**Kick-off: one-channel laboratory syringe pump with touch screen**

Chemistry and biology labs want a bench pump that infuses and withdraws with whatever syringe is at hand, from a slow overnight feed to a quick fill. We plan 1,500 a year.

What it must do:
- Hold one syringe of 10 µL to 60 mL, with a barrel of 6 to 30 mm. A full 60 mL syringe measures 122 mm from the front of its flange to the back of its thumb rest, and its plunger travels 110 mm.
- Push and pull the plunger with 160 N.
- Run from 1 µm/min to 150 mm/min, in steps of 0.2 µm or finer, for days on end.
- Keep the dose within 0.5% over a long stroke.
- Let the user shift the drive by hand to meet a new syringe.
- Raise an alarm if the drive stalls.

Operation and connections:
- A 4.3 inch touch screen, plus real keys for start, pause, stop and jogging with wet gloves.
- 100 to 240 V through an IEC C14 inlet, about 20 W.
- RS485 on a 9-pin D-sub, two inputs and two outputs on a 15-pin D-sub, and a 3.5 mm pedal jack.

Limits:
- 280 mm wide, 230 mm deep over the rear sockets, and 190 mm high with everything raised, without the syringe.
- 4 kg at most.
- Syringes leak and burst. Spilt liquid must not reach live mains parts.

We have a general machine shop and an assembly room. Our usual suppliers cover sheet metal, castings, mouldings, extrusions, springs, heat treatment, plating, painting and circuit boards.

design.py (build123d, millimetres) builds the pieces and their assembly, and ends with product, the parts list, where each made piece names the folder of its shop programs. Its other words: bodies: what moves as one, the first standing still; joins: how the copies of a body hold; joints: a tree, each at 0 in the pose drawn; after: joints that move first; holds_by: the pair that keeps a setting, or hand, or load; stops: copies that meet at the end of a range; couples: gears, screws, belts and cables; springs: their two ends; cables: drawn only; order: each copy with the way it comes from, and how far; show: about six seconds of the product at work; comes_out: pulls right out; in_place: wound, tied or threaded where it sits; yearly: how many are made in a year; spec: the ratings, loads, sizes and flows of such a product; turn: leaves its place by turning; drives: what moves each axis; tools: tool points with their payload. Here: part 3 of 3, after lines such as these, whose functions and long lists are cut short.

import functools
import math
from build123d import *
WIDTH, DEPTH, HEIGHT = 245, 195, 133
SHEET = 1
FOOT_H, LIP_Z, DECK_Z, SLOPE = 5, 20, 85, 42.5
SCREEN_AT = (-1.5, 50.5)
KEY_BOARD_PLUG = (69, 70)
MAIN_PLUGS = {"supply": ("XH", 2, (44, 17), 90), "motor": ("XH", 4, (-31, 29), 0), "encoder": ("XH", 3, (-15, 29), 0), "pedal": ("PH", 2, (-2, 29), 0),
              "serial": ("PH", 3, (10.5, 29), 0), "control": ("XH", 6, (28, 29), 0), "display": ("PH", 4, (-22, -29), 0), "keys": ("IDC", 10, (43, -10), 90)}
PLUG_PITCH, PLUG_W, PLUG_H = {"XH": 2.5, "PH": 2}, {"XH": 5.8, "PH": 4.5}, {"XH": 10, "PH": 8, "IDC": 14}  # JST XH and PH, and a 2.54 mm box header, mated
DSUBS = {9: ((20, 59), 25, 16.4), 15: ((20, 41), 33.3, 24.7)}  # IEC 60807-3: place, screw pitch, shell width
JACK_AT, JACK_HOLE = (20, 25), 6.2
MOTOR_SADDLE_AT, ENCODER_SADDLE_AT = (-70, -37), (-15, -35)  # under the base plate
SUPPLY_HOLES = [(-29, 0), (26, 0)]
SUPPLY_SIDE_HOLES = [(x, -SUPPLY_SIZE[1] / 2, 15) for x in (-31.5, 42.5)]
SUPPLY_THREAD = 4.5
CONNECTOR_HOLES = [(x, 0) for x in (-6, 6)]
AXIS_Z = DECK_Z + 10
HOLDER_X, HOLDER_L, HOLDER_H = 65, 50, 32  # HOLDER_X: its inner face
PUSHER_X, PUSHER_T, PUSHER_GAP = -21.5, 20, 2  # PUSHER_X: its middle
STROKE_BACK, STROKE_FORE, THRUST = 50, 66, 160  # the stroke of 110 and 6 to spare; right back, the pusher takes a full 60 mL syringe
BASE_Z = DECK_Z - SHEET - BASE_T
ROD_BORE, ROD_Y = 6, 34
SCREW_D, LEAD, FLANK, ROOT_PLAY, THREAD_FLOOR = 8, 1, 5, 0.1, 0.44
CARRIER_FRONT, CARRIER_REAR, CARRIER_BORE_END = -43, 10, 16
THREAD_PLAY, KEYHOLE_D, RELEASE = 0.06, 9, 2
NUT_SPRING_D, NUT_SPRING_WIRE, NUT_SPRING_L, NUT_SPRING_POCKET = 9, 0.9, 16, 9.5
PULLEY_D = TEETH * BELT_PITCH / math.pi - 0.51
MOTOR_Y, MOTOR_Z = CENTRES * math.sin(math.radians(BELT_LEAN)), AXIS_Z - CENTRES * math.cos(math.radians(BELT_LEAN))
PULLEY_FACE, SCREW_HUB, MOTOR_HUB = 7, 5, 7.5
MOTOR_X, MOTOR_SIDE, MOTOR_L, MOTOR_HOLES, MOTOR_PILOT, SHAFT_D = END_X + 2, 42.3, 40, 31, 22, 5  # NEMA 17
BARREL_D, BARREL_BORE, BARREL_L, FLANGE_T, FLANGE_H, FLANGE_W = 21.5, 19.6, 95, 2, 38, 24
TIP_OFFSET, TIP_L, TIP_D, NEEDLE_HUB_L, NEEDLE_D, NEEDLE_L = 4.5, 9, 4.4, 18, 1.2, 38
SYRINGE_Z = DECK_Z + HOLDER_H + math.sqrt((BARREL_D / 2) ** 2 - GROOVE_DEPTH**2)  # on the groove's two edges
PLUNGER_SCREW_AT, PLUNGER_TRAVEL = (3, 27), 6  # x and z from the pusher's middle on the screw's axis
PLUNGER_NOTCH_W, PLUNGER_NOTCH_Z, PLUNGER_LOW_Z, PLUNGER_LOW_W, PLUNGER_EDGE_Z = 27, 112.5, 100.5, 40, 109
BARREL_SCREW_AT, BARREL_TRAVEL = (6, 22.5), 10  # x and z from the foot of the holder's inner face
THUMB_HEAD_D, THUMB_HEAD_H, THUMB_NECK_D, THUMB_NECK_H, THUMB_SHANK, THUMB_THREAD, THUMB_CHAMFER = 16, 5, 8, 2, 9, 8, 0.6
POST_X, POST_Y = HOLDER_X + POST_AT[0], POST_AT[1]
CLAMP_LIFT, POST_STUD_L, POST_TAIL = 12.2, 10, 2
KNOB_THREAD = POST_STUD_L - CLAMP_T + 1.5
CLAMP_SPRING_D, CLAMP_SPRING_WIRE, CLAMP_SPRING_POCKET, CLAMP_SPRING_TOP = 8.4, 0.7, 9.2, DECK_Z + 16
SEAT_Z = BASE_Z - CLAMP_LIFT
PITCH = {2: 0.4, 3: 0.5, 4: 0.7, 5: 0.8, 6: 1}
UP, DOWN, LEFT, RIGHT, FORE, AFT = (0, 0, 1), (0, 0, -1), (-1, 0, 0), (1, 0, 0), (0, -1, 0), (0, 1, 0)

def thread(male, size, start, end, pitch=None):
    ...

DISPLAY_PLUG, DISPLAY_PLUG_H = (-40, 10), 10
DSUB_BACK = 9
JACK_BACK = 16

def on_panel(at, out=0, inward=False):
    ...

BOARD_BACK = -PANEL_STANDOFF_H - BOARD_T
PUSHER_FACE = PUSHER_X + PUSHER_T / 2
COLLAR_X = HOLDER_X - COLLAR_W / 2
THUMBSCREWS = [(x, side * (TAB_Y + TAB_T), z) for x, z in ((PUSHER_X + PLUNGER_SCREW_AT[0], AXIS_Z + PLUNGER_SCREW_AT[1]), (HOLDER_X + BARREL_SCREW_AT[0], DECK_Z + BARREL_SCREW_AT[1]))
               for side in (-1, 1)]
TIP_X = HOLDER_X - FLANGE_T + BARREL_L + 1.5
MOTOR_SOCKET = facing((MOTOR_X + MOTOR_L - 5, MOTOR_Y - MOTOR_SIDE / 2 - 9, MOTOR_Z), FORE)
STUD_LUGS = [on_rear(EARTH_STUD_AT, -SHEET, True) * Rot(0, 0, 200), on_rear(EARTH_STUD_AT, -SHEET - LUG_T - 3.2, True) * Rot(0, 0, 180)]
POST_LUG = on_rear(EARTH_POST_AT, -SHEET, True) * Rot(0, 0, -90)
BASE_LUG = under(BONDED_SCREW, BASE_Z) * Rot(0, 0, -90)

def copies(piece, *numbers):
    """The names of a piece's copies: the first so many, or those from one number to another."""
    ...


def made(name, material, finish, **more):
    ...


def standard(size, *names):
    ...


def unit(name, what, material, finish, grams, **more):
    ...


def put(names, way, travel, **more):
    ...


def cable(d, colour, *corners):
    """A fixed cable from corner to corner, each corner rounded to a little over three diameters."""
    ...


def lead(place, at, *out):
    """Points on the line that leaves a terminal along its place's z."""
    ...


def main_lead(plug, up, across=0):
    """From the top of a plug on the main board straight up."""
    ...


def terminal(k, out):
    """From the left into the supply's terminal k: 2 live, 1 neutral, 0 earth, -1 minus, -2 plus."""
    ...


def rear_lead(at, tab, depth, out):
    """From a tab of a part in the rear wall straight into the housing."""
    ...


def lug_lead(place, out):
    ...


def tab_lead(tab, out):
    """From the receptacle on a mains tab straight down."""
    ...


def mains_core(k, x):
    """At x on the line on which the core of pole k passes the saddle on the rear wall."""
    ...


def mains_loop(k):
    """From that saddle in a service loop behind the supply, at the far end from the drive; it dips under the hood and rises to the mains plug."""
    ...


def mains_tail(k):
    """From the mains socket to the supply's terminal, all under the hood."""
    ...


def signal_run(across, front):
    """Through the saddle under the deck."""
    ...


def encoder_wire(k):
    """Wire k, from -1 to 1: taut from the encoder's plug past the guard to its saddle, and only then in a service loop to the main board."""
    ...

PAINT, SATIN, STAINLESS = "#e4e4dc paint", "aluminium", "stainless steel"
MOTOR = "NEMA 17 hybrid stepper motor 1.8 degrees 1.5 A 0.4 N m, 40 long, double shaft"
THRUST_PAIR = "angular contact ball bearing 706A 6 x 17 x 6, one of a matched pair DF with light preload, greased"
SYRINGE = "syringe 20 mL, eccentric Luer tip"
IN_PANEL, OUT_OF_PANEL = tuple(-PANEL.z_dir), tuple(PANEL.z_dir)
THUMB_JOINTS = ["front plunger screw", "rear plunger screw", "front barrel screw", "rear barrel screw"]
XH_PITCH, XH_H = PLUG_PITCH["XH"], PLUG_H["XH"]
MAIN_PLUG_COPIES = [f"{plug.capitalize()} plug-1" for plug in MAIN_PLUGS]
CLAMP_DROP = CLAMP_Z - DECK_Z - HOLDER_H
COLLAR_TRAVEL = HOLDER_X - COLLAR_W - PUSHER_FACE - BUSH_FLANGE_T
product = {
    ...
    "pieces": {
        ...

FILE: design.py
        **made("Thumbscrew", "stainless steel 303", STAINLESS, threads=[thread(True, 4, (0, 0, -THUMB_SHANK), (0, 0, 0))]),
        **made("Clamp post", "stainless steel 420", STAINLESS, threads=[thread(True, 4, (0, 0, POST_STUD_L), (0, 0, 0))]),
        **made("Clamp plate", "stainless steel 304", STAINLESS),
        **made("Clamp knob", "stainless steel 303", STAINLESS, threads=[thread(False, 4, (0, 0, 0), (0, 0, KNOB_THREAD))]),
        **made("Clamp spring", "spring steel", "steel"),
        **made("Motor bracket", "steel DC01", "zinc steel"),
        **made("Encoder hub", "aluminium 6061-T6", SATIN),
        **made("Encoder disc", "stainless steel 304", STAINLESS),
        **made("Disc guard", "aluminium 5052-H32", SATIN),
        **made("Main board", "FR4", "green plastic"),
        **made("Key board", "FR4", "green plastic"),
        **made("Encoder board", "FR4", "green plastic"),
        **standard("CLINCH M3", "Rail nut", "Inlet nut", "Foot nut"),
        **standard("STANDOFF M3x6", "Panel standoff"),
        **standard("STANDOFF M3x8", "Board standoff"),
        **standard("STANDOFF M3x10", "Encoder standoff"),
        **standard("STUD M4x12", "Earth stud"),
        **standard("ISO7045 M3x6", "Panel screw", "Encoder screw", "Bottom screw", "Foot screw", "Board screw", "Cover screw"),
        **standard("ISO7045 M3x8", "Inlet screw"),
        **standard("ISO7045 M3x4", "Supply screw", "Hood screw"),
        **standard("ISO7045 M2x5", "Disc screw"),
        **standard("ISO4762 M3x5", "Motor screw"),
        **standard("ISO4762 M3x6", "Bracket screw"),
        "Retainer screw": {"bought": "ISO4762 M3x10", "material": "stainless steel 304", "finish": STAINLESS},  # A2: they lie outside the seal
        **standard("ISO4762 M4x16", "Block screw"),
        **standard("ISO4026 M4x6", "Rod set screw"),
        **standard("ISO4026 M4x4", "Collar screw"),
        **standard("ISO4026 M3x4", "Hub set screw"),
        **standard("ISO4032 M4", "Earth nut"),
        **standard("ISO7040 M5", "Locknut"),
        **standard("ISO7089 M6", "Spring washer"),
        **standard("DIN6799 5", "Post clip"),
        **standard("ISO2338 3x12", "Dowel"),
        **standard("BEARING 695", "Floating bearing inner", "Floating bearing outer"),
        **standard("ORING 17x1", "Retainer O-ring"),
        **standard("SWITCH rocker", "Mains switch"),
        **unit("Thrust bearing inner", THRUST_PAIR, "bearing steel 100Cr6", "steel", 2),
        **unit("Thrust bearing outer", THRUST_PAIR, "bearing steel 100Cr6", "steel", 4),
        **unit("Shaft seal", "rotary shaft lip seal 8 x 12 x 3, NBR, rubber-covered case, no spring", "rubber NBR", "black rubber", 0.4),
        **unit("Motor stator", MOTOR, "steel", "black paint", 220, threads=[
            thread(False, 3, (x * MOTOR_HOLES / 2, y * MOTOR_HOLES / 2, 0), (x * MOTOR_HOLES / 2, y * MOTOR_HOLES / 2, 5.5)) for x in (-1, 1) for y in (-1, 1)]),
        **unit("Motor rotor", MOTOR, "steel", "steel", 60),
        **unit("Screw pulley", "GT2 pulley 20 teeth, bore 5, no flanges", "aluminium", SATIN, 4, threads=[thread(False, 3, (PULLEY_D / 2, 0, SCREW_HUB / 2), (SHAFT_D / 2, 0, SCREW_HUB / 2))]),
        **unit("Motor pulley", "GT2 pulley 20 teeth, bore 5, flanged", "aluminium", SATIN, 6, threads=[thread(False, 3, (8, 0, MOTOR_HUB / 2), (SHAFT_D / 2, 0, MOTOR_HUB / 2))]),
        **unit("Belt", "GT2 toothed belt 150 x 6", "rubber", "black rubber", 1.2),
        **unit("Light barrier", "slotted optical sensor ITR9608", "plastic", "black plastic", 0.8),
        **unit("Display", "4.3 inch colour touch display module 480 x 272, serial, 5 V 1.2 W", "plastic", "#0c0e12 plastic", 105),
        **unit("Key switch", "tact switch 6 x 6 x 6.5, 12 V 50 mA", "plastic", "black plastic", 0.3),
        **unit("Lamp", "LED 3 mm green 20 mA on a spacer", "plastic", "#d8f0e0 plastic", 0.2),
        **unit("Power supply", "enclosed power supply LRS-35-24, 100-240 V AC in, 24 V 1.5 A 35 W out", "aluminium", SATIN, 230, threads=[
            *[thread(False, 3, (*at, 0), (*at, SUPPLY_THREAD)) for at in SUPPLY_HOLES], *[thread(False, 3, (x, y, z), (x, y + SUPPLY_THREAD, z)) for x, y, z in SUPPLY_SIDE_HOLES]]),
        **unit("Mains connector", "keyed mains connector 3 way 250 V 10 A, earth makes first, socket with M3 inserts and latched plug", "PA6 V0", "white plastic", 7, threads=[
            thread(False, 3, (*at, 0), (*at, SUPPLY_THREAD)) for at in CONNECTOR_HOLES]),
        **unit("Tab terminal", "insulated flag receptacle 4.8 x 0.8", "brass", "red plastic", 0.8),
        **unit("Mains inlet", "IEC C14 mains inlet 250 V 10 A with fuse T1A", "plastic", "black plastic", 14),
        **{name: piece for ways, label in ((9, "Serial socket"), (15, "Control socket")) for name, piece in unit(
            label, f"D-sub socket {ways} pin, solder cups", "steel", "zinc steel", 0.7 * ways,
            threads=[thread(False, 3, (side * DSUBS[ways][1] / 2, 0, 0), (side * DSUBS[ways][1] / 2, 0, -5)) for side in (-1, 1)]).items()},
        **unit("Jack screw", "D-sub jack screw M3", "brass", "nickel", 0.9, threads=[thread(True, 3, (0, 0, 0), (0, 0, -6))]),
        **unit("Pedal jack", "3.5 mm panel jack for a pedal", "brass", "nickel", 3, threads=[thread(True, 6, (0, 0, 5), (0, 0, 0), 0.5)]),
        **unit("Jack nut", "panel nut M6 x 0.5", "brass", "nickel", 0.5, threads=[thread(False, 6, (0, 0, 0), (0, 0, 2), 0.5)]),
        **unit("Cable saddle", "self-adhesive cable saddle 13 x 13", "PA6", "white plastic", 0.6),
        **unit("Crush label", "self-adhesive label 16 x 40, warning of crushed hands, ISO 7010 W024", "PET", "#f5c518 plastic", 0.2),
        **unit("Earth post", "earth binding post M4", "brass", "nickel", 6, threads=[thread(True, 4, (0, 0, 0), (0, 0, -9))]),
        **unit("Earth lug", "toothed ring terminal M4", "copper", "tin", 0.7),
        **unit("Foot", "screw-on rubber foot 18 x 5 with a steel washer moulded in", "rubber", "black rubber", 1.2),
        **{name: piece for label, plug in [(plug.capitalize(), plug) for plug in MAIN_PLUGS] + [("Key board", "keys"), ("Encoder board", "encoder")]
           for series, ways, *_ in [MAIN_PLUGS[plug]] for name, piece in unit(
            f"{label} plug", "box header 2 x 5 with ribbon socket" if series == "IDC" else f"JST {series} connector {ways} way {3 if series == 'XH' else 2} A, header and plug", "plastic",
            "black plastic" if series == "IDC" else "white plastic", 0.25 * ways).items()},
        **unit("Syringe barrel", SYRINGE, "PP", "clear", 7, prop=True),
        **unit("Syringe plunger", SYRINGE, "PP", "#d5d8e0 plastic", 5, prop=True),
        **unit("Syringe piston", SYRINGE, "rubber", "black rubber", 2, prop=True),
        **unit("Needle hub", "hypodermic needle 18 G x 38", "PP", "#e58fb0 plastic", 0.3, prop=True),
        **unit("Needle", "hypodermic needle 18 G x 38", "stainless steel", STAINLESS, 0.2, prop=True),
    },
    "bodies": {
        "frame": ["Shell-1"],
        "pusher": ["Pusher-1", "Crush label-1", *copies("Guide bush", 2), "Backing bush-1", "Nut spring-1", "Syringe plunger-1", "Syringe piston-1"],
        "lead screw": ["Lead screw-1", "Floating bearing inner-1", *copies("Thrust bearing inner", 2), "Locknut-1", "Screw pulley-1", "Hub set screw-1"],
        "motor": ["Motor rotor-1", "Motor pulley-1", *copies("Hub set screw", 2, 3), "Encoder hub-1", "Encoder disc-1", *copies("Disc screw", 2)],
        "half nut": ["Half nut-1", "Release button-1"],
        "clamp": ["Clamp post-1", "Clamp plate-1", "Clamp knob-1", "Spring washer-1", "Post clip-1"],
        "plunger bracket": ["Plunger bracket-1"],
        "barrel bracket": ["Barrel bracket-1"],
        "collar": ["Stop collar-1"],
        "collar screw": ["Collar screw-1"],
        **{name: [copy] for name, copy in zip(THUMB_JOINTS, copies("Thumbscrew", 4))},
    },

    "joins": [
        # The sides are TIG butt welded and dressed, the rails spot welded; clinched parts are masked for the paint
        *[[piece, "Shell-1", "weld"] for piece in ("Right side-1", "Left side-1", *copies("Bottom rail", 2))],
        *[[nut, f"Bottom rail-{1 + k // 3}", "press"] for k, nut in enumerate(copies("Rail nut", 6))],
        *[[piece, "Shell-1", "press"] for piece in (*copies("Inlet nut", 2), *copies("Panel standoff", 8), "Earth stud-1")],
        *[[piece, "Bottom plate-1", "press"] for piece in copies("Foot nut", 4) + copies("Board standoff", 4)],
        *[[piece, "Motor bracket-1", "press"] for piece in copies("Encoder standoff", 2)],
        *[[dowel, block, "press"] for dowel, block in zip(copies("Dowel", 4), ["End block-1"] * 2 + ["Holder-1"] * 2)],
        *[[piece, "Pusher-1", "press"] for piece in (*copies("Guide bush", 2), "Backing bush-1")],
        ["Shaft seal-1", "Bearing retainer-1", "press"],
        ["Floating bearing inner-1", "Lead screw-1", "press"],
        *[[saddle, piece, "glue"] for saddle, piece in zip(copies("Cable saddle", 4), ["Shell-1"] * 2 + ["Base plate-1"] * 2)],
        *[[terminal, piece, "press"] for terminal, piece in zip(copies("Tab terminal", 5), ["Mains inlet-1"] * 3 + ["Mains switch-1"] * 2)],
        *[[piece, "Key board-1", "solder"] for piece in (*copies("Key switch", 5), *copies("Lamp", 4), "Key board plug-1")],
        *[[piece, "Encoder board-1", "solder"] for piece in ("Light barrier-1", "Encoder board plug-1")],
        *[[piece, "Main board-1", "solder"] for piece in MAIN_PLUG_COPIES],
        *[["Overlay-1", piece, "glue"] for piece in ("Shell-1", "Display-1")],
        ["Crush label-1", "Pusher-1", "glue"],
        ["Mains switch-1", "Shell-1", "snap"],
        ["Needle hub-1", "Syringe barrel-1", "press"],
    ],
    "joints": [
        {"name": "pusher", "type": "slide", "on": "frame", "moves": "pusher", "at": [PUSHER_X, 0, AXIS_Z], "axis": RIGHT, "range": [-STROKE_BACK, STROKE_FORE]},
        {"name": "lead screw", "type": "hinge", "on": "frame", "moves": "lead screw", "at": [HOLDER_X, 0, AXIS_Z], "axis": RIGHT},
        {"name": "motor", "type": "hinge", "on": "frame", "moves": "motor", "at": [MOTOR_X, MOTOR_Y, MOTOR_Z], "axis": RIGHT},
        {"name": "release", "type": "slide", "on": "pusher", "moves": "half nut", "at": [PUSHER_X, 0, AXIS_Z], "axis": AFT, "range": [0, RELEASE]},
        # The post has no stop in turning; the range ends short of the loaded syringe's flange
        {"name": "clamp", "type": "turn-slide", "on": "frame", "moves": "clamp", "at": [POST_X, POST_Y, DECK_Z + HOLDER_H], "axis": UP, "range": {"slide": [-CLAMP_DROP, CLAMP_LIFT], "turn": [0, 270]},
         "after": {"clamp.turn": 90}},
        *[{"name": name, "type": "screw", "on": "pusher" if "plunger" in name else "frame", "moves": name, "at": at, "axis": AFT if at[1] > 0 else FORE, "pitch": PITCH[4], "range": [0, 3600], "comes_out": True}
          for name, at in zip(THUMB_JOINTS, THUMBSCREWS)],
        {"name": "plunger bracket", "type": "slide", "on": "pusher", "moves": "plunger bracket", "at": THUMBSCREWS[0], "axis": RIGHT, "range": [0, PLUNGER_TRAVEL],
         "after": dict.fromkeys(THUMB_JOINTS[:2], 360), "holds_by": ["Thumbscrew-1", "Plunger bracket-1"]},
        {"name": "barrel bracket", "type": "slide", "on": "frame", "moves": "barrel bracket", "at": THUMBSCREWS[2], "axis": LEFT, "range": [0, BARREL_TRAVEL],
         "after": dict.fromkeys(THUMB_JOINTS[2:], 360), "holds_by": ["Thumbscrew-3", "Barrel bracket-1"]},
        {"name": "collar", "type": "slide", "on": "frame", "moves": "collar", "at": [COLLAR_X, ROD_Y, AXIS_Z], "axis": LEFT, "range": [0, COLLAR_TRAVEL],
         "after": {"collar screw": 90}, "holds_by": ["Collar screw-1", "Guide rod-2"]},
        {"name": "collar screw", "type": "screw", "on": "collar", "moves": "collar screw", "at": [COLLAR_X, ROD_Y, AXIS_Z], "axis": AFT, "pitch": PITCH[4], "range": [0, 90]},
    ],
    "stops": [
        *[{"joint": "release", "at": at, "between": ["Half nut-1", "Guide bush-1"]} for at in (0, RELEASE)],
        {"joint": "clamp.slide", "at": -CLAMP_DROP, "between": ["Clamp plate-1", "Holder-1"]},
        {"joint": "clamp.slide", "at": CLAMP_LIFT, "between": ["Spring washer-1", "Base plate-1"]},
    ],
    "couples": [
        {"follows": "motor", "drive": "lead screw", "between": ["Motor pulley-1", "Screw pulley-1"], "belt": "Belt-1"},
        {"follows": "pusher", "drive": "lead screw", "ratio": -LEAD / 360, "between": ["Half nut-1", "Lead screw-1"]},
    ],
    "drives": [{"joint": "lead screw", "by": ["Motor stator-1", "Motor rotor-1"], "rated": 0.28, "peak": 0.38, "speed": 900, "brake": False}],
    "tools": [{"on": "Pusher-1", "at": [PUSHER_FACE, 0, SYRINGE_Z], "payload_kg": 16}],  # a thrust of 16 kgf along the screw, not a weight
    "springs": [
        {"copy": "Nut spring-1", "from": ["pusher", [PUSHER_X, CARRIER_REAR + NUT_SPRING_L, AXIS_Z]], "to": ["half nut", [PUSHER_X, CARRIER_REAR, AXIS_Z]]},
        {"copy": "Clamp spring-1", "from": ["frame", [POST_X, POST_Y, CLAMP_SPRING_TOP]], "to": ["clamp", [POST_X, POST_Y, SEAT_Z]]},
    ],
    # Rails
    #   100-240 V, 0.4 A: fused inlet, rocker switch in the live core, mains connector, supply; 0.75 mm2. The switch takes all power from the drive.
    #   24 V, 1.5 A: supply to the main board's J1, for the stepper driver and the step-down converter.
    #   5 V, 0.6 A: LM2596 on the main board, for the display, the sounder and the 3.3 V regulator.
    #   3.3 V, 0.15 A: AMS1117 on the main board, for the controller, memory, RS485, keys, lamps and encoder.
    # Loads and inputs
    #   Motor, 1.5 A a phase at most, which the controller lowers to what the syringe in use needs: TMC2226 driver, J2, motor cable. There is no brake: the screw locks itself.
    #   Stall encoder: timer input, J3, encoder cable.       Display and touch: UART, J4, display cable.
    #   Keys and lamps: J5, flat cable. The stop key halts the steps and disables the driver.
    #   RS485: J6, 9-pin socket. SW1, set through the bottom plate, puts in terminator and bias on the last pump of a bus only.
    #   Two inputs and two outputs, by optocouplers: J7, 15-pin socket.     Pedal: J8, jack.
    # Earth: inlet to its own stud, stud to the supply and its hood, binding post to the base plate; the paint is masked under the lugs.
    # Every lead to the bottom plate ends in a plug, and has a loop that lets the plate down by 80. The mains loop lies at the far end
    # from the drive and is too short to reach it; saddles hold the port, motor and encoder leads. Each lead that goes in under the hood
    # dips below its terminal first, so that nothing runs along it. A cable of several cores is drawn as one
    "cables": [
        cable(2, "brown", *tab_lead("L", 9), *tab_lead("in", 16)[::-1]),
        cable(2, "brown", *tab_lead("out", 9), mains_core(-1, 14), *mains_loop(-1)),
        cable(2, "blue", *tab_lead("N", 7), mains_core(0, 65), *mains_loop(0)),
        cable(2, "green", *tab_lead("E", 10), *lug_lead(STUD_LUGS[0], 12)[::-1]),
        cable(2, "green", lug_lead(STUD_LUGS[1], 0)[0], *mains_loop(1)),
        *[cable(2, colour, *mains_tail(k)) for k, colour in ((-1, "brown"), (0, "blue"), (1, "green"))],
        cable(2, "green", *lug_lead(POST_LUG, 12.1), lug_lead(BASE_LUG, 0)[0]),
        cable(1.6, "black", *main_lead("supply", 8, XH_PITCH / 2), (-11, -17, 32.5), (-11, -17, 9), (2, -21.5, 9), *terminal(-1, 10)),
        cable(1.6, "red", *main_lead("supply", 7, -XH_PITCH / 2), (-2, -50, 31.5), (-2, -50, 9), (4, -38, 9), *terminal(-2, 10)),
        cable(3, "black", *lead(MOTOR_SOCKET, (0, 0), 0, 11), *[(MOTOR_SADDLE_AT[0], y, BASE_Z - 6) for y in (-22, -58)], (-100, -84, 42), (-112, -52, 42), *main_lead("motor", 18)[::-1]),
        *[cable(1.2, colour, *encoder_wire(k)) for k, colour in ((-1, "red"), (0, "white"), (1, "black"))],
        cable(2.5, "grey", *main_lead("display", 12), (-22, -80, 34), (-20, -44, 33), (-41.5, -36, 33), *lead(on_panel(SCREEN_AT, BOARD_BACK), DISPLAY_PLUG, -DISPLAY_PLUG_H - 18, -DISPLAY_PLUG_H)),
        cable(1, "grey", *main_lead("keys", 8), (4, -67, 36.5), (4, -67, 14), (69, -64, 14), (69, -64, 38),
              *lead(on_panel(KEY_BOARD_PLUG, BOARD_BACK, True), (0, 0), PLUG_H["IDC"] + 6, PLUG_H["IDC"])),
        cable(2.5, "grey", *rear_lead(DSUBS[9][0], (0, 1.4), SHEET + DSUB_BACK, 10), (-1, 49, 64), *signal_run(-3.5, 2), (6, 0, 46), (32, -5, 46), (32, -26, 54), *main_lead("serial", 31.5)[::-1]),
        cable(3.5, "grey", *rear_lead(DSUBS[15][0], (0, -1.4), SHEET + DSUB_BACK, 14), (4, 45, 56), *signal_run(0.2, -4), (48, -10, 46), (44, -40, 46), *main_lead("control", 25)[::-1]),
        cable(2, "black", *rear_lead(JACK_AT, (-1.5, 0), SHEET + JACK_BACK, 11), (-6, 38, 36), (-4, 36, 53), (9.7, 38, 60), *signal_run(3.7, 5), (54, 4, 64), (54, -20, 58), (-30, -33, 60), *main_lead("pedal", 30)[::-1]),
    ],
    "order": [
        {"put": ["Shell-1"]},
        put(copies("Inlet nut", 2), FORE, 10),
        put(copies("Panel standoff", 8), OUT_OF_PANEL, 15),
        put("Earth stud-1", AFT, 20),
        {"group": "front rail", "steps": [{"put": ["Bottom rail-1"]}, put(copies("Rail nut", 3), UP, 10)]},
        {"group": "rear rail", "steps": [{"put": ["Bottom rail-2"]}, put(copies("Rail nut", 4, 6), UP, 10)]},
        put("@front rail", DOWN, 25),
        put("@rear rail", DOWN, 25),
        put("Right side-1", RIGHT, 20),
        put("Left side-1", LEFT, 20),
        put(["Serial socket-1", "Control socket-1", "Pedal jack-1"], FORE, 15, path=[[0, -25, 0], [0, 0, -90]]),
        put([*copies("Jack screw", 4), "Jack nut-1"], AFT, 15),
        put("Cable saddle-1", FORE, 15, path=[[0, -16, 0], [0, 0, -40]]),
        put("Cable saddle-2", DOWN, 100),
        # The earth nuts are tightened while the housing is empty
        put("Earth post-1", AFT, 35),
        put(["Earth lug-1", "Earth lug-3"], FORE, 15),
        put(["Earth nut-1", "Earth nut-3"], FORE, 15),
        put("Earth lug-2", FORE, 15),
        put("Earth nut-2", FORE, 15),
        {"group": "retainer", "steps": [{"put": ["Bearing retainer-1"]}, put("Shaft seal-1", LEFT, 10)]},
        # The seal goes on from the short end, over the chamfered shoulder, and never passes the thread
        {"group": "screw", "steps": [
            {"put": ["Lead screw-1"]},
            put("@retainer", RIGHT, 30),
            put(["Thrust bearing inner-1", "Thrust bearing outer-1"], RIGHT, 25),
            put(["Thrust bearing inner-2", "Thrust bearing outer-2"], RIGHT, 25),
            put("Locknut-1", RIGHT, 15),
            put("Retainer O-ring-1", RIGHT, 25)]},
        {"group": "collar", "steps": [{"put": ["Stop collar-1"]}, put("Collar screw-1", AFT, 15)]},
        # Each piece is made fast in the holder before the next is taken
        {"group": "holder", "steps": [
            {"put": ["Holder-1"]},
            put(copies("Dowel", 3, 4), DOWN, 15),
            put("@screw", LEFT, 35),
            put(copies("Retainer screw", 2), LEFT, 15),
            put(copies("Guide rod", 2), LEFT, 15),
            put(copies("Rod set screw", 2), DOWN, 12),
            put("Barrel bracket-1", LEFT, 200),
            put("Thumbscrew-3", FORE, 15),
            put("Thumbscrew-4", AFT, 15),
            put("@collar", LEFT, 175)]},
        {"group": "end", "steps": [{"put": ["End block-1"]}, put(copies("Dowel", 2), DOWN, 15)]},
        # The front bush locks the half nut in the pusher. Bushes, nut and thread get their PTFE grease before the holder's rods and screw go in
        {"group": "mechanism", "steps": [
            {"put": ["Pusher-1"]},
            put("Nut spring-1", FORE, 80),
            put("Half nut-1", FORE, 70),
            put([*copies("Guide bush", 2), "Backing bush-1"], RIGHT, 35),
            put("Release button-1", FORE, 15),
            put("@holder", RIGHT, 100, aside={"Half nut-1": [0, RELEASE, 0], "Release button-1": [0, RELEASE, 0]}),
            put(["Floating bearing inner-1", "Floating bearing outer-1"], LEFT, 30),
            put("Screw pulley-1", LEFT, 25),
            put("Hub set screw-1", DOWN, 10),
            put("@end", LEFT, 35)]},
        put("@mechanism", UP, 30),
        put("Base plate-1", DOWN, 100),
        put("Earth lug-4", DOWN, 20),
        put(copies("Block screw", 6), DOWN, 25),
        put("Display-1", IN_PANEL, 150, path=[[v * 10 for v in IN_PANEL], [0, 30, 0], [0, 0, -110]]),
        put(copies("Panel screw", 4), IN_PANEL, 15),
        {"group": "keys", "steps": [{"put": ["Key board-1"]}, put(copies("Key switch", 5) + copies("Lamp", 4), OUT_OF_PANEL, 15), put("Key board plug-1", IN_PANEL, 20)]},
        put("@keys", IN_PANEL, 150, path=[[v * 10 for v in IN_PANEL], [0, 30, 0], [0, 0, -110]]),
        put(copies("Panel screw", 5, 8), IN_PANEL, 15),
        put("Overlay-1", OUT_OF_PANEL, 20),
        put(copies("Cable saddle", 3, 4), DOWN, 100),
        put("Clamp post-1", UP, 90),
        put("Clamp spring-1", DOWN, 50),
        put("Spring washer-1", DOWN, 15),
        put("Post clip-1", LEFT, 15),
        {"group": "sensor", "steps": [{"put": ["Encoder board-1"]}, put(["Light barrier-1", "Encoder board plug-1"], DOWN, 15)]},
        {"group": "rotor", "steps": [
            {"put": ["Motor stator-1", "Motor rotor-1"]},
            put("Encoder hub-1", RIGHT, 20),
            put("Hub set screw-3", DOWN, 12),
            put("Encoder disc-1", RIGHT, 10),
            put(copies("Disc screw", 2), RIGHT, 10)]},
        {"group": "drive", "steps": [
            {"put": ["Motor bracket-1"]},
            put(copies("Encoder standoff", 2), UP, 15),
            put("@rotor", RIGHT, 90),
            put(copies("Motor screw", 4), LEFT, 12),
            put("Motor pulley-1", LEFT, 25),
            put("Hub set screw-2", DOWN, 12),
            put("@sensor", FORE, 70),
            put("Disc guard-1", DOWN, 50),
            put(copies("Encoder screw", 2), DOWN, 12)]},
        put("@drive", DOWN, 100),
        put(copies("Bracket screw", 4), DOWN, 90),
        # With the bracket slack, the belt is let down through the open end block, hooked under the motor's pulley and pushed on to the screw's
        # by a finger, in plain sight. The bracket's slots tighten it, and the cover goes on
        {"put": ["Belt-1"], "in_place": "threaded"},
        put("Belt cover-1", LEFT, 15),
        put(copies("Cover screw", 2), LEFT, 12),
        put(["Mains inlet-1", "Mains switch-1"], AFT, 35),
        put(copies("Inlet screw", 2), AFT, 15),
        put(copies("Tab terminal", 5), FORE, 10),
        {"group": "controller", "steps": [{"put": ["Main board-1"]}, put(MAIN_PLUG_COPIES, UP, 20)]},
        {"group": "bottom", "steps": [
            {"put": ["Bottom plate-1"]},
            put(copies("Foot nut", 4), UP, 10),
            put(copies("Board standoff", 4), DOWN, 15),
            put(copies("Foot", 4), DOWN, 10),
            put(copies("Foot screw", 4), DOWN, 12),
            # The supply's terminals are wired here, from above, before the hood covers them
            put(["Power supply-1", "Mains connector-1"], UP, 20),
            put(copies("Supply screw", 4), DOWN, 10),
            put("Drip hood-1", UP, 35),
            put(copies("Hood screw", 2), FORE, 10),
            put("@controller", UP, 20),
            put(copies("Board screw", 4), UP, 12)]},
        put("@bottom", DOWN, 50),
        put(copies("Bottom screw", 6), DOWN, 12),
        put("Crush label-1", UP, 20),
        put("Plunger bracket-1", RIGHT, 25, path=[[25, 0, 0], [0, 0, 50]]),
        put("Thumbscrew-1", FORE, 15),
        put("Thumbscrew-2", AFT, 15),
        {"group": "syringe", "steps": [{"put": ["Syringe barrel-1", "Syringe plunger-1", "Syringe piston-1"]}, put(["Needle hub-1", "Needle-1"], RIGHT, 15)]},
        put("@syringe", UP, 50),
        put("Clamp plate-1", UP, 20),
        put("Clamp knob-1", UP, 15),
    ],
    "show": [
        {"light": True, "seconds": 0.3},
        {"move": {"lead screw": 24 * 360}, "seconds": 1.2, "steady": True},
        {"move": {"lead screw": -54 * 360}, "seconds": 3, "steady": True},
        {"move": {"clamp.slide": 10}, "seconds": 0.5},
        {"move": {"clamp.turn": 90}, "seconds": 0.6},
        {"move": {"release": RELEASE}, "seconds": 0.3},
        {"move": {"release": 0}, "seconds": 0.3},
    ],
    "spec": {
        "size": [WIDTH, DEPTH, None],
        "grams": 3200, "volts": 230, "watts": 20,
        "mates": [["Motor bracket-1", "NEMA 17"]],
        # In withdrawing, the thrust goes through the two brackets
        "loads": [{"joint": "pusher", "newtons": THRUST},
                  {"on": "Plunger bracket-1", "newtons": THRUST, "way": RIGHT, "at": [PUSHER_FACE + FLANGE_T, 0, PLUNGER_NOTCH_Z]},
                  {"on": "Barrel bracket-1", "newtons": THRUST, "way": LEFT, "at": [HOLDER_X - FLANGE_T, 0, DECK_Z + BARREL_SCREW_AT[1]]}],
        "work": [{"drive": "lead screw", "by": "motor", "out": "pusher", "travel": LEAD, "newtons": THRUST, "rated": 280}],  # for one turn
        "flows": [{"of": "water", "bar": round(40 * THRUST / math.pi / BARREL_BORE**2, 1), "in": [TIP_X - 5, 0, SYRINGE_Z], "out": [TIP_X + NEEDLE_HUB_L + NEEDLE_L - 4, 0, SYRINGE_Z + TIP_OFFSET], "bore": 0.8}],
    },
}
